**Kick-off memo: round robotic vacuum cleaner**

A consumer brand wants an entry-level round robotic vacuum cleaner under its own label. It is for flats with hard floors and short rugs, where it runs daily among dust, grit and hair. We make it under contract, 100,000 a year.

What the brand asks for:

- At most 380 mm across, bristles aside, 95 mm high and 3 kg.
- A cleaned strip of at least 120 mm, and dirt taken from along the skirting on one side.
- Suction of 1 kPa.
- At least 0.2 m/s, over sills and rug edges of 5 mm.
- 1.2 hours on a charge, at an average of 23 W.
- Room for 0.4 litres, or 0.1 kg, of dust, emptied without tools.
- It turns back at a head-on touch of 4 N, and stops at stairs and when it is lifted.
- It stands a hand leaning on the lid with 50 N, anywhere.
- Three commands on the machine: clean, clean here, go to the dock.
- IEC 60335-2-2.

What it must fit:

- The brand's spare battery pack: NiMH, 14.4 V, 2 Ah, 87 by 51 by 29 mm, 335 g. The owner must be able to change it.
- The brand's dock and its 19 V adapter: two sprung contacts 80 mm apart touch the underside, and a 38 kHz infrared beam marks the way.

The cost aim is 45 US dollars ex works, packing excluded. Where a feature and this figure collide, the figure wins.

We are a plastics moulder with a hand assembly line. We have no two-material presses and no plastic welding, so plan for neither.

The designer's answer:

## What the brief asks of the machine

The pack holds 14.4 V × 2 Ah = 28.8 Wh. At 23 W that lasts 1.25 hours, so there is hardly any power to spare. I share it out first: 9 W for the fan, 8 W for the roller, 2 W for each wheel, 1.5 W for the side brush and 0.5 W for the logic.

Three load cases set the structure:

- **A sill of 5 mm.** On a wheel of radius 32 mm the weight acts √(32² − 27²) = 17 mm from the edge. Half of 3 kg on one wheel needs 15 N × 17 mm = 0.25 N m.
- **A hand on the lid.** 50 N at the front edge, 144 mm ahead of the axle, puts 50 × 144 / 120 = 60 N on a front caster, or 65 N with its own share. At the side edge, outside a wheel, the other wheel comes free and this one takes about 70 N. At the rear edge the robot tips back onto its bin.
- **A knock.** 2.3 kg at 0.29 m/s carries 0.1 J, far more than a soft bumper spring can absorb.

## Main choices

| Question | Taken | Rejected | Why |
|---|---|---|---|
| Finding the way | Bounce and turn; infrared to the dock | Laser turret | 20 mm of turret on a 78 mm dome makes 98 mm, over the limit, and it costs too much |
| Fan | In the dustbin | In the chassis | A fixed fan needs a second sealed joint in the suction path |
| Wheel gearing | Three stages of 4:1 | Two of 8:1 | A 96-tooth wheel at module 0.6 is 58 mm across; on an axle 32 mm high it hangs 3 mm above the floor |
| Arm pivot | 60 mm ahead of the axle | Behind it | The power switch and the wide bin take that room |
| Roller height | Fixed | Floating head | A second suspension and a flexible air joint cost money |

The battery lies flat in front of the roller, the bin fills the rear, and a wheel module stands on each side. Bin bay and modules reach 140 mm from the middle. With posts and skirt the body comes to 335 mm wide.

## Wheels that keep their grip

A 370 motor gives 3 mN m at 5,500 rpm free. Through 64:1 that is 86 rpm, or 0.29 m/s on a 64 mm tyre, and about 0.23 m/s at rated load. Rated wheel torque is 0.15 N m after losses. The driver allows 0.4 N m, which covers the sill.

The gearbox is itself the suspension arm, and swings 20 degrees for 21 mm of drop. Its spring has a rate of 0.22 N/mm. Stretched from 66 to 98.6 mm, with some 2.8 N of initial tension, it pulls 10 N. Its lever is 38.7 mm against 60 mm at the wheel, so the tyre is pressed down with 6.4 N. That is under the estimated 8 N of body on each wheel, so the robot rides on its upper stops and the roller keeps its height.

Those stops are legs of the top shell that stand on the gear case over the axle, so a hand's load reaches the pivot pins only as a twist. The axle's weakest section is its 4 mm hexagon: 70 N × 5.8 mm / 6.7 mm³ = 61 MPa, which steel carries easily.

Sideways, the axle's collar stands on a floor inside its gear. It stays in by shape, even if the press fit relaxes. The gearbox is symmetric, so left and right share every piece.

## Lifting the dirt

The 41 mm roller has its axis 19 mm up, so its bristles press 1.5 mm into the floor. A 385 motor drives it at up to 1,125 rpm through 8:1. It throws grit into the bin while the air carries dust. The side brush turns at 175 rpm through a 40:1 worm, and reaches nearly 9 mm past the body's flank.

The 56 mm impeller, at an estimated 13,900 rpm under load, has a rim speed of 41 m/s. Half of 1.2 × 41² is 1 kPa. Air passes a film flap, the dust room, mesh and pleated filter, cools the motor and leaves by 17 slots. Two spring contacts feed the fan as the bin slides home.

## Touch, stairs and lifting

Two springs push the bumper forward with 1.5 N, rising to 2.5 N after 4 mm. The microswitches add about 1 N. Ribs then land on the body and take the knock.

Four infrared sensors look down round the front. The front pair stands 18 mm ahead of the trailing caster roller, which leaves 0.06 s at full speed to sense and brake. A switch beside each arm opens when its wheel hangs.

## Pieces and how they are made

At 100,000 a year moulds pay for themselves, and each piece is shaped for its tool.

| Pieces | Material | Process | What it asks |
|---|---|---|---|
| Chassis, shell, lid, buttons, bumper, bin, battery door, roller guard, fan parts, wheel hubs, gear cases, filter frame | ABS; PA6 for the side brush's cover, PP for the filter frame | Injection moulding | Draft; side cores only for cross holes and slots |
| Nose and sensor windows | PC | Injection moulding | Polished tools |
| Cluster gears, worm wheel, caster cup, roller's end caps and bush | Acetal | Injection moulding | Cored webs, even walls |
| Pinions, last gears, caster roller | PA6 | Injection moulding | As above |
| Tyres, side brush hub | TPE | Injection moulding | Tyres are stretched on and keyed, as we have no two-material press |
| Axles, arm pins, caster stem | Steel C10C, zinc | Cold heading | Steps that form along one axis; the stem's clip groove is cut afterwards |
| Bushes | Bronze | Sintering | Plain rings |
| Worm | Brass | Turning | One chucking, then facing |
| Pads, leaf contacts | Brass, phosphor bronze | Stamping | Strip of one thickness |
| Springs | Stainless 304 | Coiling | – |
| Seals, flap, mesh, washers | Foam, PET, fabric, felt, NBR | Die cutting | Flat outlines |
| Scraper lip | EPDM | Extrusion, cut to length | One section throughout |
| Circuit boards | FR4 | Etching and placing | Flat outlines |

Motors, switches, brush tube, bristles, filter element and standard pins are bought.

## Closing two large mouldings

The shell's bosses stand up to 293 mm apart, and mouldings vary over that length. One close socket locates the shell, a slot opposite stops it turning, and four wider sockets only bear. Six screws go in from below.

## Leads, assembly and service

A fuse and the rocker switch stand between the battery and all drives. Leads have slack loops at the arms and bumper. All wiring of the top ends in one 16-pole plug, so a hand line can build top and chassis apart. The spare length for plugging it in isn't in the model yet.

1. Build the wheel modules and brush drives.
2. Fit sensors, contacts, switch and caster to the chassis, then drives, wheel modules and main board.
3. Slide in the finished bin, plug in the finished top and screw it down.
4. Add roller, guard, side brush, battery and its door.

The last group is also what the owner services, without opening the body. The guard clips off; the side brush has one screw and the battery door two.

## Check against the brief

| Target | Verdict |
|---|---|
| 380 mm, 95 mm, 3 kg | Met: 335 by 338 mm, 82 mm high, about 2.3 kg |
| Strip 120 mm; skirting | Strip met: about 133 mm. The brush reaches nearly 9 mm past the left flank; its pick-up along the skirting is to be tested |
| 1 kPa | To be tested; no reserve: if it falls short, a stronger fan motor is needed, which costs running time |
| 0.2 m/s | Met at 14.4 V: 0.23 m/s at rated load. Missed on a nearly flat pack: 0.18 m/s at 12 V and that load. It needs a faster motor, or proof that the drag is lower; to be tested |
| 5 mm sills | Not met yet: the side brush hub hangs too low and must be raised. Then to be tested: torque suffices, grip may not |
| 1.2 h at 23 W | 1.25 h on paper; to be tested |
| 0.4 l, 0.1 kg, no tools | About 0.45 l: 0.31 in front of the fan's room and 0.07 on each side; to be tested with dust |
| 4 N touch | 3.5 N at full travel, without friction; to be tested. Friction above 0.5 N calls for softer springs |
| Stairs, lifting | To be tested |
| 50 N on the lid | Axle holds; to be worked out and tested: the caster under 65 N, the gear cases, the lid, and the bin when a hand at the rear tips the robot onto it |
| Three commands | Met: three buttons |
| Pack and dock | Pack fits its well of 88 by 52 by 31 mm, behind a door; the brand has yet to confirm its plug, drawn as a 3-pole JST SM. Dock met: pads 80 mm apart; two infrared receivers. Finding the dock is to be tested |
| IEC 60335-2-2 | To be tested |
| 45 dollars | Not costed: parts and labour must be priced before release; served by bounce navigation, brushed motors, the fixed head and shared wheel modules |

Weak spots that stay open:

- The caster's 18 mm roller needs 2 N of push per newton of load at a 5 mm edge; if the tyres slip, it must be larger. The soft side brush hub hangs to 2.3 mm, so a 5 mm sill strikes it: it must be raised.
- Only about 0.12 litres of the dust room lies below the inlet's flap. If dust blocks it too soon, the inlet must move up.
- The bin holds a motor, so it cannot be rinsed.
- The lift switches open only near the end of the wheel's drop; if that proves late, they must sit nearer the stop pins, with longer levers to take the extra travel.
- No sensor looks down behind, so the robot should back only over floor that it has just crossed; its software must ensure that.

design.py (build123d, millimetres) builds the pieces and their assembly, and ends with product, the parts list, where each made piece names the folder of its shop programs. Its other words: bodies: what moves as one, the first standing still; joins: how the copies of a body hold; joints: a tree, each at 0 in the pose drawn; after: joints that move first; stops: copies that meet at the end of a range; couples: gears, screws, belts and cables; followers: pushed along until they touch; rolls: how it runs on the floor; springs: their two ends; cables: drawn only; order: each copy with the way it comes from, and how far; show: about six seconds of the product at work; along: threaded on before the wire is fixed; bends: pressed aside as the other moves; limbs: a latch, tab or flap that bends as part of its piece; yearly: how many are made in a year; spec: the ratings, loads, sizes and flows of such a product; turn: leaves its place by turning; drives: what moves each axis; tools: tool points with their payload. Part 1 of 4:

FILE: design.py
"""Round robot vacuum cleaner. z is up, +y is forward, +x is the robot's right."""

from functools import cache
from math import acos, asin, atan2, cos, degrees, hypot, pi, radians, sin, sqrt, tan

from build123d import *


# ---------------------------------------------------------------- Moulding and fastening
WALL, THIN, RIB = 2.4, 1.8, 1.3  # shells, gear cases and ribs
DRAFT = 0.6  # degrees on hidden faces
PLAY = 0.2  # between moulded pieces
GRIP, LAND = 0.08, 2.9  # interference and length of a press fit in plastic
SCREW, SCREW_LONG, PILOT, CLEAR, BOSS = 2.9, 9.5, 2.25, 3.2, 6  # ISO 7049 ST2.9
SMALL, SMALL_LONG, SMALL_PILOT, SMALL_CLEAR, SMALL_BOSS = 2.2, 6.5, 1.7, 2.5, 4.6  # ISO 7049 ST2.2
BOARD, SMALL_BOARD = 1.6, 1.0  # laminates

# ---------------------------------------------------------------- Skin
SKIRT_R, SKIRT_Z, SIDE_DRAFT = 167, 22, 3
CROWN_Z, DOME_R, DOME_EDGE, SHOULDER_R = 78, 1850, 155.4, 9.5
LID_R, NECK_R, TONGUE_X = 155, 138.5, 91
LID_STEP = ((NECK_R, 3), (LID_R, -2.5))
WING_TOP, WING_R = (-34, 24, 75.4), 4350  # the flatter dome of the right wing
CRESCENT_AT, CRESCENT_R, CRESCENT_SLOPE = (233, -51), 161, 13
SHELL_END = ((LID_R, -5.5), (SKIRT_R, -9.5))
SHELL_EDGE_Z, SHELL_CHAMFER = 70.6, 17
DECK_Z = 68  # top of the deck that carries the lid
CEILING_Z = DECK_Z - WALL
BUTTONS = {"Auto": (14.5, 25.5), "Spot": (-21.5, 21.5), "Dock": (-53, 18.5)}  # y, diameter
BUTTON_DISH = 2.2
SURROUND = ((21.5, -133), (26.5, -168))  # the right flank of the latch surround
SURROUND_R = 6
RELEASE_Y, RELEASE_SIZE, RELEASE_R = -147, (31.5, 16.5), 5.5
BIN_X, SEAM_Z, SEAM_GAP = 95.5, 36, 0.8
SLOTS, SLOT_PITCH, SLOT_W, SLOT_X, SLOT_Z = 17, 3.05, 1.5, -7.5, (26.5, 33.3)
BUMPER_Y, BUMPER_IN, BUMPER_R, BAND_Z = 4, 141, 165.6, (73, 70.6)
BUMPER_END = ((BUMPER_IN, 4.5), (BUMPER_R, -0.5))
BUMPER_CORNER = 3  # the inner corners of its ends
BUMPER_Z = 11  # lower edge
NOSE_Z, NOSE_FLAT, NOSE_FOOT, NOSE_LEAN = 82, 5, 20, 2.6  # flat and foot in degrees from the front
WINDOW_X, WINDOW_Y = 10.5, 153
WINDOW_Z, WINDOW_BARB_Z = 72.5, 73.8  # lower edge of the window's front, and its barbs
SWITCH_ANGLE, PORT_Z, SWITCH_SIZE = -24, 32, (21, 15)
JACK_ANGLE = 190
SIDE_BRUSH_AT, TUFT_REACH, TUFT_ANGLE, TUFT_W = (-92, 106), 84, 177, 11

# ---------------------------------------------------------------- Chassis and top shell
BELLY_Z, BELLY_R, RIM_R, RIM_Z = 10, 149, 160, 24
FLOOR_Z = BELLY_Z + WALL
BAY_X, BAY_Y, BAY_FLOOR_Y, BULKHEAD_Z = BIN_X + SEAM_GAP, -37.8, -110, 62
SHELL_POSTS, POST_Z = ((110, -92), (146.5, -2), (68, 129)), 55  # right side
SHELL_SOCKET, SHELL_CLEAR = 7, 3.6  # the posts' free sockets and the length of the slotted one, and their screws' holes to ISO 273 coarse
LID_BOSSES, LID_CUP_Z = ((115, -62), (88, 92), (24, 120)), 63.5  # right side
PANEL_R, PANEL_T = 158.6, 2  # upstands for the switch and the jack
SWITCH_CUT, JACK_D = (19.2, 12.9), 8  # KCD1 rocker switch and M8 panel socket
BATTERY_Y, BATTERY, DOOR_SCREW_X = 70, (87, 51, 29), 53.5  # twelve AA cells in two layers
BATTERY_Z, WELL_Z, HATCH_LAP, FOAM = BELLY_Z + 2, 43, 3.5, (16, 40, 3)
PLUG_AT, PLUG_SIZE, NICHE, NICHE_Z, NICHE_T = (13.5, 38.5), (10, 6), (14, 10), 38, 1.6  # the pack's connector and its niche
MAIN_Y, MAIN_Z, MAIN_SIZE, MAIN_HOLES = 78, 49, (144, 70), (120, 60)
CLIFF_ANGLES, CLIFF_R, CLIFF_Z, CLIFF_SCREWS = (37, 70, 110, 143), 141, 19.6, 21
CLIFF_SIZE, CLIFF_PANE = (27, 17), (13, 7.5)
SENSOR_HOLES = ((0, 1.9, 2.5), (0, -1.9, 2.5), (-4.65, 2.45, 1))  # x, y and diameter for the two clips and the peg of the TCRT5000
SEPTUM, CLIFF_EYE_Z = 1, CLIFF_Z - 7  # the black wall between emitter and detector, and the face of the TCRT5000
CHARGE_PAD_AT, PAD_SIZE, PAD_T, PAD_TAB, PAD_GRIP = (40, 112), (24, 16), 0.4, 5, 1.8
CASTER_Y, CASTER_R, CASTER_Z, SOCKET_Z = 124, 20, 30, 52
CASTER_TRAIL, CASTER_ROLLER, CASTER_PIN = 10, (18, 14), (3, 22)
STEM_D, STEM_SHANK, STEM_COLLAR = 4, 8.5, (7, -2, -0.5)
STEM_WAIST, JOURNAL_D, THRUST_Z = (3.5, 3.5), 2.35, 47.5  # the stem's waist and its start, its upper journal, and the shoulder that carries the robot's nose
CLIP, CLIP_Z = (1.9, 4.5, 0.5), SOCKET_Z + 0.5  # DIN 6799, size 1.9: groove, outside and thickness
STEM_GROOVE = (CLIP_Z - CASTER_Z - 0.02, CLIP_Z - CASTER_Z + CLIP[2] + 0.02)

# ---------------------------------------------------------------- Bumper and buttons
BUMPER_TRAVEL, BUMPER_ROCK = 4, 1
GUIDE_D, NOSE_GUIDE, END_GUIDE = 6, (0, 149.3), (144, 34)
TROUGH_X, TROUGH_Z, PUSHER_Y, PUSHER = 108, 60.2, 97.5, (2.4, 2)
BUMPER_SPRING = dict(wire=0.4, outer=6.6, active_coils=8, free_length=24.5, fitted_length=18)
TROUGH_Y = (PUSHER_Y - BUMPER_SPRING["fitted_length"], PUSHER_Y + 0.3)  # a trough holds its spring preloaded without the bumper
PUSHER_SLOT = (4.6, (PUSHER_Y - 4.4, PUSHER_Y + 5.2), TROUGH_Z - 1.2)  # width, ends and floor
BUFFER_ANGLE, BUFFER_FROM, BUFFER_R = 66, 55, 164.4  # the bumper's ribs and the chassis's flange that take a knock
MICRO, MICRO_HOLES = (19.8, 9.5, 6.4), 9.5  # SS-5GL: it has tripped with its lever's tip 8 from the holes, and let go at 10.4
LEVER_AT, LEVER_LONG, LEVER_T = (-7.5, 8), 14.5, 0.3
LEVER_FREE, LEVER_IDLE, LEVER_PRESSED, LEVER_HOME = 20, 10, -3, -4.5  # degrees: the tip stands at 13.1, 10.7, 7.4 and 7
BUMP_AT, BUMP_FACING, DROP_X, MICRO_Z = (128, 74), 48, 108, 52.6  # the right switches
STRIKER_AT, STRIKER_T, STRIKER_RAMP = 11, 1.1, (3, 5.4)  # from the lever's hinge; the ramp folds the lever as the bumper goes on
RECEIVER_Z, RECEIVER_SCREW = 71, (8.5, 148.5)
KEYPAD_Z, KEYPAD_Y, KEYPAD_W, KEYPAD_SCREWS = 68.8, (-62, 32), 36, ((13.5, -5), (13.5, 27.5))
TACT, TACT_TRAVEL, BUTTON_FLOAT = (6, 3.1), 0.3, 0.25
LEAF_X, LEAF_Y, LEAF_Z, LEAF_W, LEAF_T, LEAF_TAIL, LEAF_SLOPE = 25, -70, 70.6, 6, 0.4, 8, 18
LEAF_TIP = (35, 6.5)  # the upturned end: its angle and length
LEAF_EYE = (1.5, 5.8)  # diameter and place of the hole for its wire
SPRUE_STUB = (0, 53, 4)  # x, y and diameter
LOOM_SLOT = (0, 37, 64, 6)  # x, y, length and width
LOOM_Y, LOOM_Z, LOOM_CLIPS = 31.5, 60.5, (40, 80)  # the switches' wires under the deck

# ---------------------------------------------------------------- Wheel modules
AXLE_Y, WHEEL_D, WHEEL_W, ARM_X, ARM_TILT = -6, 64, 16, 119, 7
MODULE, PINION, GEAR, SHIFT, BACKLASH = 0.6, 12, 48, 0.3, 0.12
STAGE = MODULE * (PINION + GEAR) / 2
ARM_LONG, WHEEL_RATIO = 3 * STAGE, (GEAR / PINION) ** 3
GEAR_Z, GEAR_W, GEAR_STEP = 2.8, 3.2, 4  # first wheel, face width and step between stages
CASE_H, CASE_R, CASE_NOSE_R = 15, 17.4, 13.8
CASE_SCREWS = ((STAGE / 2, 15.6), (STAGE / 2, -15.6), (ARM_LONG + 11.8, 0))
FORK_X, FORK_Y, FORK_R, FORK_W, DROP = ARM_LONG + 4, 19.5, 4.5, 4, 20
PIVOT, PIVOT_X, PIVOT_HEAD = (4, 32), ARM_X - 7, (5.6, 1)  # the arm's two pins, their inner ends and their heads
REST_X, REST_Y = ((ARM_X + 0.2, ARM_X + 2.4), (ARM_X + 14.6, ARM_X + 16.8)), (AXLE_Y - 8, AXLE_Y + 3.5)  # the top shell's legs that stand on the arm
GEAR_PIN, ROLLER_PIN_FLOOR = (2, 16), 1.6
IDLERS = ((2 * STAGE, GEAR_Z, -1.4), (STAGE, GEAR_Z + GEAR_STEP, 1.6))  # each cluster gear's place and height, and the floor of its pin's seat
AXLE_D, AXLE_BUSH, AXLE_HEX, HUB_HEX, HUB_Z = 5, (8, 4), 7, 4, (-11, -3.2)
AXLE_GEAR_Z, AXLE_GEAR_FLOOR = GEAR_Z + 2 * GEAR_STEP - PLAY, 1  # the last gear's inner face, and the floor of its socket
AXLE_COLLAR, AXLE_TAIL = (AXLE_GEAR_Z + AXLE_GEAR_FLOOR, AXLE_GEAR_Z + GEAR_STEP), 6.5
HUB_D, TREAD, LUGS, HUB_KEYS = 56, 1.5, 24, 6
WELL_X, WELL_Y, WELL_TOP, ANCHOR_Z = 140.2, (-44, 64), 60, 58  # wheel well
MOTOR_NOTCH = ((28.3, 61), 22)  # where the motor swings in the well's inner wall
MOTOR_THREAD = 4  # depth of the motors' tapped holes
MOTOR_370 = dict(d=24.4, long=30.8, boss=(6.2, 1.7), shaft=(2, 6.5), screw=3, holes=17)
ENCODER_Z, ENCODER_BOARD, TERMINALS = -32.8, (-12, 21, 24), 17
MAGNET, MAGNET_Z, HALL_R = (14, 3), 3, 5.5  # the encoder's disc, its height over the board's back, and the Hall switch under it
ARM_SPRING = dict(wire=0.8, outer=7, active_coils=68, free_length=66)  # close wound; the length is inside its hooks, which reach round pin and post

# ---------------------------------------------------------------- Roller and side brush
ROLLER_Y, ROLLER_Z, ROLLER_D, ROLLER_X, HOOD_R, HOOD_X = -10, 19, 41, 68, 21.5, 74.7  # off the floor, the bristles reach 1.5 below the wheels
CORE_D, CORE_HEX, SPIGOT, TUFT_ROWS, TUFTS, TUFT_TWIST = 16, 10, 8, 4, 22, 80
END_BUSH, END_BUSH_X, IDLE_PIN, DRIVE_HEX, ROLLER_SLIDE = 16, (-80.5, -70.3), (3, 16), 6, 6
ROLLER_MODULE, ROLLER_GEAR, ROLLER_TRAIN, ROLLER_BOX_X, ROLLER_CASE_H = 0.8, 24, 55, 75, 15.6
ROLLER_STAGES = (ROLLER_MODULE * (PINION + ROLLER_GEAR) / 2, ROLLER_MODULE * (PINION + GEAR) / 2)
ROLLER_RATIO = ROLLER_GEAR * GEAR / PINION**2
ROLLER_FEET, FOOT_X = ((-27, 50), (33, 24)), 68.5  # y and z of the two feet
MOTOR_385 = dict(d=27.7, long=38, boss=(10, 1.7), shaft=(2.3, 15), screw=2.5, holes=16)
BRUSH_SHAFT, BRUSH_BUSH, FELT = 10, (13, 6), (17, 2)
SILL_Z, MOUTH_Y, GROOVE_Y = 29, (-28.2, 9.5), (-35.4, -32.4)
GUARD_X, GUARD_EAR_Y, GUARD_NOSE, GUARD_TAPER, SKID_X = 90, -26.2, 29, (10, 1), 66  # the taper's length and the land that it leaves
LATCH_AT, LATCH_W, CLASP_AT, CLASP_W = (45, 16), 22, (84, -28), 8  # the guard's right front and rear springs
LOOP, LOOP_T, LOOP_Z, LOOP_BARB = 5.2, 1.3, 25, 0.7  # such a spring: width over its legs, their thickness, its top and the reach of its barb
FINGER = (11, 7, 16)  # width, length and roof of the recess in front of a latch
WORM_WHEEL, WORM_D, WORM_LONG, WORM_Z, WORM_FACE, WORM_GRIP = 40, 7.2, 10, 24, 4, 0.05
WORM_Y = -(MODULE * WORM_WHEEL + WORM_D) / 2
MOTOR_130, MOTOR_130_SHAFT, MOTOR_130_X = (25, 20, 15), (2, 19), 14  # length, width and flats; its face from the brush axis
SIDE_CASE_R, SIDE_SCREWS, SIDE_FEET = 15.2, ((-16.6, -3), (17.5, -1.8)), ((13, 14.5), (5, -27))
SIDE_HUB_D, SIDE_HUB_Z, SIDE_BUSH_Z = 20, (3.5, 10.4), FLOOR_Z + 1
TUFT_ROOT, TUFT_D, TUFT_Z, TUFT_DIP, STRAND = (11, 22), 3, 8.6, 10, 1.2  # off the floor, a tuft's tip hangs 6.5 below the wheels

# ---------------------------------------------------------------- Bin
BIN_WALL, BIN_Y, BIN_Z, ROOF_Z, BIN_HEEL = 2.2, -42, FLOOR_Z + 0.1, CEILING_Z - 0.4, 7
PARTITION_X, PARTITION_Y, FILTER, FILTER_Z = 68.3, -77, (118, 24, 9), 45  # the fan's room, with dust on three sides of it
BIN_POSTS = ((69.5, -88), (69.5, -130))  # right side
FAN_AT, IMPELLER_D, BLADES, EYE_D, FAN_Z, FAN_PLATE_Z = (28, -122), 56, 11, 40, 28, 34
VOLUTE_FROM, VOLUTE_TURN, VOLUTE_GAP, FAN_SCREW_ANGLES, IMPELLER_Z = 255, 285, (1.5, 8), (305, 395, 520), 17.5
IMPELLER_DISC, BLADE_ROOT = 3.2, 1  # the disc that holds the blades upright at speed, and the radius at their roots
LATCH_TRAVEL, LATCH_Z, BARB_Y, BARB_W, LATCH_SEAT_Z = 3, 60.6, (-126, -118), 10, 49
RELEASE_TIP_Z = 39.5  # the end of the release button's stem
LATCH_SPRING = dict(wire=0.6, outer=8, active_coils=6, free_length=27, fitted_length=20)
BIN_PAD_Y, INLET_X, INLET_Z, GASKET_W = -98, 66, (SILL_Z + 1, 40), 4.5
HINGE_AT, HINGE_X, HINGE_D, HINGE_PIN, DOOR_T = (-41.3, 15.2), 89, 4.2, (2, 10), 2.2
RECESS_X, RECESS_Z, RIDGE_X = BIN_X - 4.4, 46, BIN_X - 2.8  # floor, lower end and ridge of the recesses for the door's catches
CATCH_X, CATCH_Z, CATCH_LONG = (BIN_X - 2.05, BIN_X - 0.55), (48, 62), 21.5
CATCH_BARB, CATCH_BARB_W, CATCH_BACK, CATCH_BEND = (RECESS_X + 0.5, -17.8), 5, 55, 4.5  # the barb's crest, width and back, and the degrees that free it
FRAME_WALL, FRAME_Z, FRAME_FLANGE = 1.3, (-5, 6), 5.3
FILTER_GRIP, MESH_T = 0.3, 0.3  # the frame squeezes the element's felt edge so far
SEAL_W, SEAL_GAP, SEAL_T = 3, 2, 4  # the filter's foam ring
DOOR_SEAL_W, DOOR_SEAL_T, DOOR_SEAL_Z, BIN_RIM_Y = 4, 3, HINGE_AT[1] + 2.6, BIN_Y - 1.9  # the door's foam, and the rim that it shuts on
FLAP_T, FLAP_Z, FLAP_GLUED = 0.075, (28, 51), 6  # film that the fan's draught lifts
BIN_TRAVEL, FILTER_TRAVEL, DOOR_SWING = 165, 50, 105

# ---------------------------------------------------------------- Sockets of the main board: the edge that each faces, and its place along it
SOCKETS = {
    "right wheel": ("rear", 49), "battery": ("rear", 35.5), "roller": ("rear", 22), "top": ("rear", -4), "left wheel": ("rear", -49),
    "switch": ("right", 80.5), "right cliff": ("right", 92), "jack": ("left", 80.5), "left cliff": ("left", 92),
    "front right cliff": ("front", 46), "pads": ("front", 22), "side brush": ("front", -26), "front left cliff": ("front", -46),
}
TOP_POLES = ("FAN_V", "FAN_M", "L_BUMP", "L_DROP", "GND", "GND", "KEY3", "KEY2", "KEY1", "LAMP", "+3V3", "IR_L", "IR_R", "GND", "R_DROP", "R_BUMP")  # from the left
SOCKET_LEVEL, CLIFF_SOCKET_Y, RECEIVER_WIRES_Y = MAIN_Z + BOARD + 2.6, -5.8, 9.4

ADD, CUT = Mode.ADD, Mode.SUBTRACT
SIDES = (1, -1)
UP, DOWN, FORWARD, BACK, RIGHT, LEFT = (0, 0, 1), (0, 0, -1), (0, 1, 0), (0, -1, 0), (1, 0, 0), (-1, 0, 0)


# ================================================================ Features
def slope(angle):
    return tan(radians(angle))


def tight(d):
    """The hole in plastic that grips a steel pin or shaft."""
    return round(d - min(GRIP, 0.014 * d), 2)


def polar(radius, angle, centre=(0, 0)):
    return centre[0] + radius * cos(radians(angle)), centre[1] + radius * sin(radians(angle))


def paired(*points):
    """Each point of the right side, and its mirror image."""
    return [(side * x, *rest) for x, *rest in points for side in SIDES]


def put(solid, mode=ADD, pair=False):
    add([solid, solid.mirror(Plane.YZ)] if pair else solid, mode=mode)


def post(d, root, tip, draft=DRAFT, mode=ADD):
    """A round post along z, d across at its tip and wider at its root."""
    plane, high = Plane((0, 0, root), (1, 0, 0), (0, 0, tip - root)), abs(tip - root)
    put(Solid.make_cone(d / 2 + high * slope(draft), d / 2, high, plane) if draft else Solid.make_cylinder(d / 2, high, plane), mode)


def hole(d, mouth, floor, draft=0):
    post(d, mouth, floor, draft, CUT)


def pad(root, tip, draft=DRAFT, mode=ADD, pair=False, sketch=None):
    """Extrudes a sketch from z = root to z = tip; it narrows on the way."""
    solid = extrude(sketch, amount=abs(tip - root), taper=draft, mode=Mode.PRIVATE)
    put((solid if tip > root else solid.mirror(Plane.XY)).translate((0, 0, root)), mode, pair)


def block(x, y, root, tip, draft=DRAFT, r=0, mode=ADD, pair=False):
    """A block that spans x and y at its tip and is wider at its root; r rounds its corners."""
    grow = abs(tip - root) * slope(draft)
    size = abs(x[1] - x[0]) + 2 * grow, abs(y[1] - y[0]) + 2 * grow
    with BuildSketch(mode=Mode.PRIVATE) as plan, Locations((sum(x) / 2, sum(y) / 2)):
        RectangleRounded(*size, r + grow) if r else Rectangle(*size)
    pad(root, tip, draft, mode, pair, plan.sketch)


def pocket(x, y, mouth, floor, draft=DRAFT, r=0, pair=False):
    block(x, y, mouth, floor, draft, r, CUT, pair)


def span(size, middle=0):
    return middle - size / 2, middle + size / 2


def outline(*points):
    """A polygon; a third number on a point rounds that corner."""
    with BuildSketch(mode=Mode.PRIVATE) as shape:
        Polygon(*(p[:2] for p in points), align=None)
        for u, v, r in (p for p in points if len(p) == 3):
            fillet(shape.vertices().sort_by_distance((u, v, 0))[0], r)
    return shape.sketch


def turned(*points, mode=ADD):
    """Revolves an outline of (radius, z) about z."""
    put(revolve(Plane.XZ * outline(*points), Axis.Z, mode=Mode.PRIVATE), mode)


def prism(plane, reach, *points, mode=ADD, pair=False):
    """Extrudes an outline on Plane.YZ along x, or one on Plane.XZ along y, between the two values of reach."""
    way = Vector(1, 0, 0) if plane == Plane.YZ else Vector(0, 1, 0)
    solid = extrude((plane * outline(*points)).translate(way * reach[0]), reach[1] - reach[0], dir=way, mode=Mode.PRIVATE)
    put(solid, mode, pair)


def cross_hole(d, x, y, z, pair=False):
    """A hole along x."""
    put(Solid.make_cylinder(d / 2, x[1] - x[0], Plane((x[0], y, z), (0, 0, 1), (1, 0, 0))), CUT, pair)


def pilot(mouth, floor, d=PILOT):
    """The hole for a tapping screw, with its lead-in; it is d across where the thread bites."""
    way, deep = 1 if floor > mouth else -1, abs(floor - mouth)
    r = lambda down: d / 2 + (3 - down) * slope(DRAFT)
    turned((0, mouth), (d / 2 + 0.3, mouth), (r(0.4), mouth + way * 0.4), (r(deep), floor), (0, floor), mode=CUT)


def seat(d, mouth, floor, lead=0.3, land=None):
    """A bore with a lead-in chamfer; with a land, only so much of it grips, and the rest has draft."""
    way = 1 if floor > mouth else -1
    flare = (abs(floor - mouth) - land) * slope(1.5) if land else 0
    knee = [(d / 2, floor - way * land)] if land else []
    turned((0, mouth), (d / 2 + flare + lead, mouth), (d / 2 + flare, mouth + way * lead), *knee, (d / 2, floor), (0, floor), mode=CUT)


def slotted_seat(long, wide, mouth, floor, lead=0.3):
    """A slot along x that opens upward, with a lead-in chamfer."""
    for grow, depth, draft in ((0, mouth - floor, 0), (2 * lead, lead, 45)):
        with BuildSketch(mode=Mode.PRIVATE) as plan:
            SlotOverall(long + grow, wide + grow)
        pad(mouth, mouth - depth, draft, CUT, sketch=plan.sketch)


def hexagon(flats, root, tip, draft=0, mode=ADD):
    with BuildSketch(mode=Mode.PRIVATE) as plan:
        RegularPolygon(flats / 2, 6, major_radius=False)
    pad(root, tip, draft, mode, sketch=plan.sketch)


def teeth(module, count, shift, turn=0):
    """The outline of a 20 degree involute gear, with a tooth at the angle turn."""
    pitch = module * count / 2
    base, root, tip = pitch * cos(radians(20)), pitch + module * (shift - 1.25), pitch + module * (shift + 1)
    involute = lambda r: tan(acos(base / r)) - acos(base / r)
    thick = module * (pi / 2 + 2 * shift * slope(20)) - BACKLASH / 2
    half = lambda r: degrees(thick / (2 * pitch) + involute(pitch) - involute(max(r, base)))
    foot, step, edges = max(root, base), 360 / count, []
    for at in (turn + k * step for k in range(count)):
        rising, falling = ([polar(r, at + way * half(r)) for r in (foot, (foot + tip) / 2, tip)] for way in (-1, 1))
        edges += [Edge.make_three_point_arc(*rising), Edge.make_line(rising[2], falling[2]), Edge.make_three_point_arc(*falling)]
        gap = [falling[0], polar(foot, at + step - half(foot))]
        if root < base:
            gap[1:1] = [polar(root, at + half(foot)), polar(root, at + step - half(foot))]
        edges += [Edge.make_line(a, b) for a, b in zip(gap, gap[1:])]
    return Face(Wire(edges))


def gear(module, count, shift, z0, z1, turn=0):
    pad(z0, z1, 0, sketch=teeth(module, count, shift, turn))


# ================================================================ Skin
def dome_z(r):
    return CROWN_Z - DOME_R + sqrt(DOME_R**2 - r**2)


def wall_r(z):
    return SKIRT_R - (z - SKIRT_Z) * slope(SIDE_DRAFT)


@cache
def hull(inset=0):
    """The round body from the bin's seam up: wall, shoulder and dome."""
    r, centre = SHOULDER_R - inset, CROWN_Z - DOME_R
    tilt = asin(DOME_EDGE / (DOME_R - SHOULDER_R))
    middle = DOME_EDGE, centre + (DOME_R - SHOULDER_R) * cos(tilt)
    top, side = polar(r, 90 - degrees(tilt), middle), polar(r, SIDE_DRAFT, middle)
    with BuildPart() as dome:
        with Locations((0, 0, centre)):
            Sphere(DOME_R - inset, rotation=(0, 90, 90))
        post(2 * top[0], SEAM_Z, CROWN_Z + 1, 0, Mode.INTERSECT)
    with BuildPart() as body:
        with BuildSketch(Plane.XZ):
            with BuildLine():
                Polyline(top, (top[0], SEAM_Z), (wall_r(SEAM_Z) - inset, SEAM_Z), side)
                RadiusArc(top, side, r)
            make_face()
        revolve()
        add(dome.part)
    return body.part


@cache
def crown(inset=0):
    """The hull with its two lowered wings, each behind a crescent ramp."""
    x, y, z = WING_TOP
    low, high, far = z - 8 - inset, z + 6 - inset, 260
    with BuildPart() as scoop:
        with Locations(CRESCENT_AT):
            turned((0, low), (CRESCENT_R - 6 / slope(CRESCENT_SLOPE), low), (CRESCENT_R + 8 / slope(CRESCENT_SLOPE), high), (0, high))
        with BuildSketch(Plane((x, y, z - inset), (-1, 0, 0), (0, 1, 0))):
            with BuildLine():
                edge = (far, sqrt(WING_R**2 - far**2) - WING_R)
                TangentArc((0, 0), edge, tangent=(1, 0))
                Polyline(edge, (far, -20), (0, -20), (0, 0))
            make_face()
        revolve(axis=Axis((x, y, 0), (0, 0, 1)), mode=CUT)
    with BuildPart() as body:
        add(hull(inset))
        put(scoop.part, CUT, pair=True)
    return body.part


def surround_plan(grow=0):
    (x0, y0), (x1, y1) = SURROUND
    return outline((x0 + grow, y0 + grow, SURROUND_R + grow), (-x0 - grow, y0 + grow, SURROUND_R + grow), (-x1 - grow, y1), (x1 + grow, y1))


def lid_plan(inset=0):
    (x0, y0), (x1, y1) = LID_STEP
    with BuildSketch(mode=Mode.PRIVATE) as plan:
        Circle(LID_R - inset)
        step = (y1 - y0) / (x1 - x0)
        corner = lambda side, x: (side * x, y0 - inset + step * (x - x0))
        add(outline(corner(1, 100), corner(1, 170), (170, 170), (-170, 170), corner(-1, 170), corner(-1, 100)), mode=CUT)
        Circle(NECK_R - inset)
        fillet(plan.vertices().filter_by(lambda v: abs(abs(v.X) - NECK_R) < 3), 4 + inset)
        if not inset:
            add(outline((TONGUE_X, -100), (-TONGUE_X, -100), (-TONGUE_X, -170), (TONGUE_X, -170)))
        add(surround_plan(0.5 + inset), mode=CUT)
    return plan.sketch


def make_lid():
    with BuildPart() as room:
        pad(DECK_Z, CROWN_Z, 1, sketch=lid_plan(THIN))
        add(crown(WALL), mode=Mode.INTERSECT)
        block(span(RIB, 44), (-135, 110), CROWN_Z, DECK_Z, mode=CUT, pair=True)  # ribs that stand on the deck
        block(span(170), span(RIB, 62), CROWN_Z, DECK_Z, mode=CUT)
        with Locations(*paired(*LID_BOSSES)):  # the bosses run up into the dome
            post(SMALL_BOSS, CROWN_Z, LID_CUP_Z, mode=CUT)
    with BuildPart() as lid:
        pad(DECK_Z, CROWN_Z + 1, 1, sketch=lid_plan())
        add(crown(), mode=Mode.INTERSECT)
        add(room.part, mode=CUT)
        with Locations(*paired(*LID_BOSSES)):  # screw bosses
            post(SMALL_BOSS, DECK_Z + 1, LID_CUP_Z)
            pilot(LID_CUP_Z, LID_CUP_Z + 5.5, SMALL_PILOT)
        for y, d in BUTTONS.values():
            top, bore = dome_z(y), d / 2 + PLAY
            with Locations((0, y)):
                post(d + 5, top - WALL / 2, button_stop(y) + BUTTON_FLOAT, 0)  # collar that keeps the button in
                block((-d / 2 - 2.2, -d / 2 - 0.7), span(2), button_stop(y) + 0.5, button_stop(y) - 1.4, 0)  # key
                turned((0, DECK_Z), (bore, DECK_Z), (bore, top - 1), (bore + 2 * BUTTON_DISH, top + 1), (0, top + 1), mode=CUT)
    return lid.part


def button_stop(y):
    return round(dome_z(y) - WALL - 0.9, 1)


def make_button(name):
    """A cap with a low crown; z = 0 is the top of its flange."""
    y, d = BUTTONS[name]
    top, foot = dome_z(y) - button_stop(y), KEYPAD_Z + SMALL_BOARD + TACT[1] - button_stop(y)
    with BuildPart() as cap:
        with BuildSketch(Plane.XZ):
            with BuildLine():
                rim = (d / 2 - 0.05, top - 0.5)
                Polyline(rim, (d / 2, 0), (d / 2 + 1.5, 0), (d / 2 + 1.5, -1), (d / 2 - 1.4, -1), (d / 2 - 1.5, top - 2), (1.3, top - 1.6), (1.2, foot), (0, foot), (0, top + 0.2))
                TangentArc((0, top + 0.2), rim, tangent=(1, 0))
            make_face()
        revolve()
        pocket((-d / 2 - 2, -d / 2 - 0.4), span(2.6), 0, -1, 0)  # notch for the lid's key
    return cap.part


def make_auto_button():
    return make_button("Auto")


def make_spot_button():
    return make_button("Spot")


def make_dock_button():
    return make_button("Dock")


def band_section(rise, part="wall"):
    """The bumper's radial section. rise: 0 along the band, 1 at the nose. part: its wall, its outside, or the room in it."""
    inner, outer = (z + rise * (NOSE_Z - z) for z in BAND_Z)
    lip, knee, corner, round_off = DECK_Z + PLAY, 62, BUMPER_R - 0.3 - rise * NOSE_LEAN, 6 - 4.5 * rise
    hem, back = BUMPER_R + (knee - BUMPER_Z) * slope(2), BUMPER_IN + (inner - lip) * slope(3)
    outside = [(BUMPER_IN, lip), (back, inner, 1), (corner, outer, round_off), (BUMPER_R, knee), (hem, BUMPER_Z)]
    inside = [(hem - WALL, BUMPER_Z), (BUMPER_R - WALL, knee), (corner - WALL, outer - WALL, 3.6 - 3 * rise), (back + 2, inner - WALL), (BUMPER_IN + 2, lip)]
    closing = [(BUMPER_IN, BUMPER_Z)]
    return Plane.XZ * outline(*{"wall": outside + inside, "outside": outside + closing, "room": inside + [(BUMPER_IN, lip)] + closing}[part])


def sector(section, start, end):
    return revolve(section.rotate(Axis.Z, start), Axis.Z, end - start, mode=Mode.PRIVATE)


def beyond(line):
    """All that lies ahead of a slanted line, on the right."""
    (x0, y0), (x1, y1) = line
    at = lambda x: (x, y0 + (y1 - y0) * (x - x0) / (x1 - x0))
    return outline(at(125), at(185), (185, 185), (125, 185))


def bumper_end():
    """What is cut off behind the bumper's right end, at the hem; the draft takes 0.6 more at the band."""
    (x0, y0), (x1, y1) = BUMPER_END
    at = lambda x: (x - 0.6, y0 - 0.6 + (y1 - y0) * (x - x0) / (x1 - x0))
    return outline((x0 - 2.2, y0 + 6), (*at(x0 + 0.4), BUMPER_CORNER + 0.6), at(185), (185, -185), (125, -185), (125, y0 + 6))


def striker():
    """The rib of the bumper that works the right switch"""
    (out, high), face, knee = STRIKER_RAMP, lever_top(LEVER_IDLE, STRIKER_AT + STRIKER_T / 2) + 0.05, MICRO_Z + 0.8
    with BuildPart() as rib:
        with Locations(Pos(0, -BUMPER_Y) * Pos(*BUMP_AT) * Rot(0, 0, BUMP_FACING - 90) * Pos(LEVER_AT[0] + STRIKER_AT, 0)):
            block(span(STRIKER_T), (face, face + 12), BAND_Z[1], knee - high, 0.5)
            prism(Plane.YZ, span(4), (face - 1, knee - high), (face + out, knee - high), (face, knee), (face - 1, knee + high / out), mode=CUT)
        turned((0, knee - high), (BUMPER_R - 1.2, knee - high), (BUMPER_R - 1.8, CEILING_Z), (BUMPER_R - 2.6, DECK_Z), (LID_R, BAND_Z[1] - 0.4), (0, BAND_Z[1] - 0.4), mode=Mode.INTERSECT)
    return rib.part


def make_bumper():
    """Built about the centre of its ring."""
    flank = [NOSE_FOOT - (NOSE_FOOT - NOSE_FLAT) * k / 6 for k in range(7)]
    own = lambda x, y: (x, y - BUMPER_Y)
    with BuildPart() as bumper:
        put(sector(band_section(0), -3, 90 - NOSE_FOOT), pair=True)
        put(Solid.make_loft([band_section((k / 6) ** 2.7).rotate(Axis.Z, 90 - a).wire() for k, a in enumerate(flank)]), pair=True)
        put(sector(band_section(1), 90 - NOSE_FLAT, 90 + NOSE_FLAT))
        pad(BUMPER_Z, NOSE_Z, -DRAFT, CUT, True, bumper_end())
        # Guide posts, spring pushers and switch strikers
        with Locations(*paired(own(*END_GUIDE))):
            post(GUIDE_D, BAND_Z[1], CEILING_Z - PLAY, 0)
        with Locations(own(*NOSE_GUIDE)):
            post(GUIDE_D, NOSE_Z - 1, CEILING_Z - PLAY)
            block(span(GUIDE_D - 0.6), (-3.2, 0), NOSE_Z - 1.5, DECK_Z + 0.6)
            pilot(CEILING_Z - PLAY, NOSE_Z - WALL - 1, SMALL_PILOT)
        with Locations(*paired(own(*END_GUIDE))):
            pilot(CEILING_Z - PLAY, BAND_Z[1] + 0.8, SMALL_PILOT)
        (wide, thick), y, foot = PUSHER, PUSHER_Y - BUMPER_Y, TROUGH_Z - 0.4
        block(span(wide, TROUGH_X), (y, y + thick), BAND_Z[1] + 0.5, foot, pair=True)
        prism(Plane.YZ, span(2 * wide, TROUGH_X), (y - 0.4, foot), (y + 0.8, foot), (y - 0.4, foot + 3), mode=CUT, pair=True)  # lead-in past the spring's end
        put(striker(), pair=True)
        with Locations(Rot(0, 0, BUFFER_ANGLE), Rot(0, 0, 180 - BUFFER_ANGLE)):  # ribs that land on the deck's edge
            r = LID_R + 0.4
            prism(Plane.XZ, span(RIB), (r, CEILING_Z + 0.4), (BUMPER_R - 1.8, CEILING_Z), (BUMPER_R - 2.6, DECK_Z), (r + 4, BAND_Z[1] - 0.8), (r - 0.05, BAND_Z[1]))
        # Ledges for the window's barbs, stops ahead of them, and bosses for the receiver board
        block((WINDOW_X + PLAY, WINDOW_X + PLAY + RIB), (WINDOW_Y, WINDOW_Y + 8.6), NOSE_Z - 1, WINDOW_BARB_Z + 0.1, pair=True)
        block((WINDOW_X + 0.15, WINDOW_X + PLAY + RIB), (WINDOW_Y + 4.5, WINDOW_Y + 8.6), NOSE_Z - 1, RECEIVER_Z + SMALL_BOARD + PLAY, pair=True)
        with Locations(*paired(RECEIVER_SCREW)):
            post(SMALL_BOSS, NOSE_Z - 1, RECEIVER_Z + SMALL_BOARD)
            pilot(RECEIVER_Z + SMALL_BOARD, NOSE_Z - WALL - 1, SMALL_PILOT)
        put(window_notch(), CUT)
    return bumper.part


def window_notch():
    with BuildPart() as notch:
        block(span(2 * WINDOW_X + PLAY), (WINDOW_Y, SKIRT_R + 2), NOSE_Z + 1, WINDOW_Z)
    return notch.part


def make_nose_window():
    """Built about the centre of the bumper's ring. Dark resin that passes infrared."""
    leg, barb, foot = WINDOW_X - 1.1, WINDOW_BARB_Z, RECEIVER_Z + SMALL_BOARD + 0.1
    with BuildPart() as window:
        put(sector(band_section(1), 90 - NOSE_FLAT, 90 + NOSE_FLAT))
        block(span(2 * WINDOW_X - PLAY), (WINDOW_Y + PLAY, SKIRT_R), WINDOW_Z + 0.1, NOSE_Z + 1, mode=Mode.INTERSECT)
        prism(Plane.XZ, (WINDOW_Y + 1.5, WINDOW_Y + 4.3), (leg - 0.2, NOSE_Z - 1), (WINDOW_X - 0.2, NOSE_Z - 1), (WINDOW_X - 0.1, barb), (WINDOW_X + 0.6, barb),
              (WINDOW_X + 0.6, barb - 0.3), (WINDOW_X - 0.1, foot), (leg, foot), pair=True)  # snap legs that stand on the receiver board
    return window.part


def shell_section(part="wall"):
    """The radial section of the top shell's side wall, or of the room inside it."""
    edge, knee = LID_R + 0.3, SHELL_EDGE_Z - 9.4 * slope(SHELL_CHAMFER)
    inside = [(SKIRT_R - WALL, SKIRT_Z), (wall_r(knee - 2) - WALL, knee - 2, 1.5), (edge + WALL, SHELL_EDGE_Z - 3.3), (edge + WALL - 0.1, CEILING_Z)]
    outside = [(edge - 2, CEILING_Z), (edge - 2, DECK_Z), (edge, DECK_Z), (edge + 0.05, SHELL_EDGE_Z), (wall_r(knee), knee, 4), (SKIRT_R, SKIRT_Z)]
    return Plane.XZ * outline(*inside, *(outside if part == "wall" else [(0, CEILING_Z), (0, SKIRT_Z)]))


def lever_top(angle, along=LEVER_LONG):
    """How far a microswitch's lever stands from its holes."""
    return polar(along, angle, LEVER_AT)[1] + LEVER_T / 2


def micro_places():
    """Microswitches under the top shell: two for the bumper, two for the wheels. The origin lies midway between the holes; the lever faces +y."""
    flip = Pos(0, 0, MICRO[2]) * Rot(0, 180, 0)
    bump = lambda side: Pos(side * BUMP_AT[0], BUMP_AT[1], MICRO_Z) * Rot(0, 0, side * (BUMP_FACING - 90))
    reach = lever_top(LEVER_PRESSED, PIVOT_X + 0.4 - DROP_X - LEVER_AT[0])  # the stop pin presses the lever when its wheel hangs
    drop = lambda side: Pos(side * DROP_X, dropped(on_arm(FORK_X, FORK_Y))[0] - PIVOT[0] / 2 - reach, MICRO_Z)
    return {"right bump": bump(1), "left bump": bump(-1) * flip, "right drop": drop(1), "left drop": drop(-1) * flip}


def micro_screws():
    return [tuple((place * Pos(x, 0, 0)).position)[:2] for place in micro_places().values() for x in span(MICRO_HOLES)]


@cache
def shell_wells():
    """The hollows that open upward in the deck"""
    with BuildPart() as wells:
        with Locations(*paired(*LID_BOSSES)):
            post(SMALL_BOSS + 0.5, DECK_Z + 1, LID_CUP_Z)
        block(span(BUMPER_SPRING["outer"] + 0.6, TROUGH_X), TROUGH_Y, DECK_Z + 1, TROUGH_Z, pair=True)
        block(span(PUSHER_SLOT[0], TROUGH_X), PUSHER_SLOT[1], DECK_Z + 1, PUSHER_SLOT[2], pair=True)
    return wells.part


def port(angle, r, reach, size, draft=0):
    """An opening along x in a wall at that angle and radius; size: its width along y and its height, or its diameter."""
    x, y = polar(r, angle)
    way = 1 if x > 0 else -1
    with BuildPart() as opening, Locations(Pos(x, y, PORT_Z) * Rot(0, 90 * way, 0)):
        block(span(size[1]), span(size[0]), reach, -reach, draft) if isinstance(size, tuple) else post(size, reach, -reach, draft)
    return opening.part, 90 - 90 * way


def skewed(wide, thick):
    """The width along y that leaves so much clear, square to the switch's wall."""
    return round(wide * cos(radians(SWITCH_ANGLE)) - thick * sin(radians(SWITCH_ANGLE)), 1)


def shell_ports():
    """Windows in the side wall for the power switch and the charging jack, each with its direction."""
    r = wall_r(PORT_Z) - WALL / 2
    window = port(SWITCH_ANGLE, r, 7, (skewed(SWITCH_SIZE[0], WALL), SWITCH_SIZE[1] + PLAY), 1)  # its flanks lie along the side core's pull
    return window, port(JACK_ANGLE, r, 4, 11.5, 1)  # the jack's


def bay_section(grow):
    """The opening for the bin and the lid's tongue, seen from behind."""
    right = [(BIN_X + grow + 0.5, BELLY_Z), (BIN_X + grow - 0.3, CEILING_Z - 1 + grow / 2), (TONGUE_X + grow / 2, DECK_Z - 0.3 + grow / 2), (TONGUE_X + grow / 2, CROWN_Z)]
    return right + [(-x, z) for x, z in reversed(right)]


def rest_leg(x):
    """Its sole lies on the upper edge of the gear case"""
    rear, front = on_arm(-20, CASE_R), on_arm(20, CASE_R)
    with BuildPart() as leg:
        block(x, REST_Y, CEILING_Z, rear[1])
        prism(Plane.YZ, (x[0] - 1, x[1] + 1), rear, front, (front[0], rear[1] - 1), (rear[0], rear[1] - 1), mode=CUT)
    return leg.part


def end_slot():
    """The room of the right guide post: the bumper slides back, and rocks either way about its nose"""
    (x, y), rock = END_GUIDE, radians(BUMPER_ROCK)
    across, along = rock * (NOSE_GUIDE[1] - y), rock * x
    return offset(outline((x, y - BUMPER_TRAVEL), (x + across, y + along), (x - across, y - along)), GUIDE_D / 2 + 0.3, mode=Mode.PRIVATE)


def make_top_shell():
    with BuildPart() as shell:
        put(sector(shell_section(), -58, 0))
        pad(RIM_Z - 3, CROWN_Z, -DRAFT, CUT, sketch=beyond(SHELL_END))
        prism(Plane.XZ, (-180, -90), *bay_section(0.6), mode=CUT)
        mirror(about=Plane.YZ)
        post(2 * LID_R + 0.6, CEILING_Z, DECK_Z, 0)
        # Under the deck: ribs, screw bosses, spring troughs and switch bosses
        with Locations(*paired((20, 0), (80, 0))):
            block(span(RIB), (44, 106), CEILING_Z, CEILING_Z - 2.8, 0)
        with Locations((0, 44), (0, 75), (0, 106)):
            block(span(160 + RIB), span(RIB), CEILING_Z, CEILING_Z - 2.8, 0)
        block(span(120), span(RIB, -20), CEILING_Z, CEILING_Z - 2.8, 0)
        with Locations(*paired(*SHELL_POSTS)):
            post(BOSS, CEILING_Z, POST_Z - 1)
            pilot(POST_Z - 1, CEILING_Z)
        with Locations(*paired(*LID_BOSSES)):
            post(SMALL_BOSS + 4, CEILING_Z, LID_CUP_Z - THIN)
            hole(SMALL_CLEAR, LID_CUP_Z, LID_CUP_Z - THIN)
        block(span(BUMPER_SPRING["outer"] + 4, TROUGH_X), (TROUGH_Y[0] - THIN, TROUGH_Y[1] + THIN), CEILING_Z, TROUGH_Z - THIN, pair=True)
        wide, (rear, front), floor = PUSHER_SLOT
        block(span(wide + 2 * THIN, TROUGH_X), (rear - THIN, front + THIN), CEILING_Z, floor - THIN, pair=True)
        add(shell_wells(), mode=CUT)
        with Locations(*micro_screws()):
            post(SMALL_BOSS, CEILING_Z, MICRO_Z + MICRO[2])
            pilot(MICRO_Z + MICRO[2], DECK_Z - 0.9, SMALL_PILOT)
        # Legs that carry the body on the wheel arms, over the axles, and forks that hold the switches' wires
        for x in REST_X:
            put(rest_leg(x), pair=True)
        with Locations(*paired(*((x, y) for x in LOOM_CLIPS for y in span(RIB + 1.2, LOOM_Y)))):
            block(span(5), span(RIB), CEILING_Z, LOOM_Z - 2.5)
        # On the deck: seats of the button board and of the bin's contacts
        with Locations(*paired(*KEYPAD_SCREWS)):
            post(SMALL_BOSS, DECK_Z, KEYPAD_Z, 0)
            post(SMALL_BOSS, CEILING_Z, CEILING_Z - 4.2)
            pilot(KEYPAD_Z, CEILING_Z - 3, SMALL_PILOT)
        with Locations(*((0, y) for y, d in BUTTONS.values())):
            block(span(12), span(RIB), DECK_Z, KEYPAD_Z, 0)
        with Locations(*paired((LEAF_X, LEAF_Y))):
            post(SMALL_BOSS, DECK_Z, LEAF_Z, 0)
            hole(SMALL_PILOT, LEAF_Z, CEILING_Z)
            with Locations(*paired((LEAF_W / 2 + 0.8, -2))):
                block(span(RIB), span(5), DECK_Z, LEAF_Z + LEAF_T, 0)
        with Locations(SPRUE_STUB[:2]):
            post(SPRUE_STUB[2], DECK_Z, SHELL_EDGE_Z + 0.5, 0)
        # Openings: contacts, latch, guide slots and leads
        pocket(span(LEAF_W + 2, LEAF_X), (BIN_PAD_Y - 7, LEAF_Y - 12), DECK_Z, CEILING_Z, 0, 1, True)
        pocket(span(BARB_W + 2), (BARB_Y[0] - 0.1, BARB_Y[1] + 1), DECK_Z, CEILING_Z, 0)
        pad(CEILING_Z, DECK_Z, 0, CUT, sketch=surround_plan(0.5))
        with BuildSketch():
            with Locations((0, NOSE_GUIDE[1] - BUMPER_TRAVEL / 2)):
                SlotCenterToCenter(BUMPER_TRAVEL, GUIDE_D + 0.3, 90)
            with Locations(LOOM_SLOT[:2]):
                SlotOverall(*LOOM_SLOT[2:])
        pad(CEILING_Z, DECK_Z, 0, CUT)
        pad(CEILING_Z, DECK_Z, 0, CUT, True, end_slot())
        add([room for room, angle in shell_ports()], mode=CUT)
    return shell.part

# ================================================================ Chassis: all of it
def on_arm(along, across):
    """y and z of a point of a wheel arm."""
    y, z = polar(hypot(along, across), ARM_TILT + degrees(atan2(across, along)))
    return AXLE_Y + y, WHEEL_D / 2 + z


def dropped(point):
    """Where a point of the arm lies when the wheel hangs."""
    (y, z), pivot = point, on_arm(FORK_X, -FORK_Y)
    return polar(hypot(y - pivot[0], z - pivot[1]), degrees(atan2(z - pivot[1], y - pivot[0])) + DROP, pivot)


def cliff_places():
    return [Rot(0, 0, angle - 90) * Pos(0, CLIFF_R, 0) for angle in CLIFF_ANGLES]


@cache
def tub(inset=0):
    """The chassis's dish, solid."""
    with BuildPart() as dish:
        turned((0, BELLY_Z + inset), (BELLY_R - inset / 3, BELLY_Z + inset), (RIM_R - inset, RIM_Z - 5 + inset / 2), (RIM_R - inset + 0.1, RIM_Z), (0, RIM_Z))
    return dish.part


def hood_section(grow, foot):
    r, lean = HOOD_R + grow, (ROLLER_Z + HOOD_R - foot) * slope(DRAFT)
    top, rear = ROLLER_Z + r, BAY_Y + (1 if grow else -0.4)
    return (rear, foot), (ROLLER_Y + r + lean, foot), (ROLLER_Y + r, top, r), (rear, top)


def hatch_plan(grow=0):
    with BuildSketch(mode=Mode.PRIVATE) as plan:
        with Locations((0, BATTERY_Y)):
            RectangleRounded(BATTERY[0] + 2 * (HATCH_LAP + 1 + grow), BATTERY[1] + 2 * (HATCH_LAP + 1 + grow), 4 + grow)
            SlotCenterToCenter(2 * DOOR_SCREW_X, 10 + 2 * grow)
        with Locations(PLUG_AT):
            RectangleRounded(*(size + 2 * (HATCH_LAP + grow) for size in NICHE), 3 + grow)
    return plan.sketch


@cache
def chassis_wells():
    """The hollows that open downward."""
    foot, half = BELLY_Z - 1, END_BUSH / 2 + PLAY
    with BuildPart() as wells:
        prism(Plane.YZ, (-HOOD_X - 1, HOOD_X + 0.4), *hood_section(0, foot))
        prism(Plane.XZ, (BAY_Y - 1, 20), (-HOOD_X - 0.5, foot), (-HOOD_X, 50), (-HOOD_X - 2, 50), (-HOOD_X - 2, foot), mode=CUT)
        block((END_BUSH_X[0] - ROLLER_SLIDE - 0.5, -HOOD_X + 1), span(2 * half, ROLLER_Y), foot, ROLLER_Z + half)
        block(span(BATTERY[0] + 1), span(BATTERY[1] + 1, BATTERY_Y), foot, WELL_Z, r=2)
        block(span(NICHE[0], PLUG_AT[0]), (PLUG_AT[1] - NICHE[1] / 2, BATTERY_Y), foot, NICHE_Z, r=1)
        pad(foot, BATTERY_Z, 0, sketch=hatch_plan(PLAY))
        (wide, long, roof), (x, y) = FINGER, LATCH_AT
        block(span(wide, x), (y + LOOP - 0.2, y + LOOP + long), foot, roof, pair=True)
        with Locations(*paired((DOOR_SCREW_X, BATTERY_Y))):
            post(10, foot, BATTERY_Z + WALL, 0)
        with Locations((0, CASTER_Y)):
            post(2 * CASTER_R + 2, foot, CASTER_Z)
            stem, waist, journal, land = (STEM_D + 0.15) / 2, (STEM_WAIST[0] + 0.35) / 2, (JOURNAL_D + 0.15) / 2, CASTER_Z + STEM_WAIST[1] + 1
            turned((0, CASTER_Z), (stem + 0.3, CASTER_Z), (stem, CASTER_Z + 0.3), (stem, land), (waist, THRUST_Z), (journal, THRUST_Z), (journal, SOCKET_Z), (0, SOCKET_Z))
        with Locations(*paired(*SHELL_POSTS)):
            post(BOSS + PLAY, foot, POST_Z - 3.2)
        with Locations(*paired(CHARGE_PAD_AT)):
            block(span(PAD_SIZE[0] + 0.4), span(PAD_SIZE[1] + 0.4), foot, FLOOR_Z - PAD_GRIP, 0)
    return wells.part


def chassis_ports():
    """What the side cores form, each with its direction: the switch's and the jack's holes, and the bores of the pivot pins."""
    y, z = on_arm(FORK_X, -FORK_Y)
    window = port(SWITCH_ANGLE, PANEL_R - PANEL_T / 2, 6.5, (skewed(SWITCH_CUT[0], PANEL_T), SWITCH_CUT[1]))
    eye = port(JACK_ANGLE, PANEL_R - PANEL_T / 2, 3, JACK_D + 0.6)
    inner = ARM_X - 5
    with BuildPart() as bore, Locations(Pos(0, y, z) * Rot(0, 90, 0)):
        r, mouth = (PIVOT[0] + PLAY) / 2, WELL_X + THIN + 0.6
        turned((0, inner), (r - 0.05, inner), (r + 0.15, mouth - 1), (r + 1, mouth), (r + 1.2, RIM_R), (0, RIM_R))
    return window, eye, (bore.part, 0), (bore.part.mirror(Plane.YZ), 180)


def gusset():
    """A rib from the caster's socket down to the roof of its well."""
    with BuildPart() as rib:
        block((STEM_D / 2 + 1, CASTER_R - 5), span(RIB), CASTER_Z + 1, THRUST_Z)
        prism(Plane.XZ, span(4), (STEM_D / 2 + 2.5, THRUST_Z), (CASTER_R - 4, CASTER_Z + WALL), (CASTER_R - 4, THRUST_Z), mode=CUT)
    return rib.part
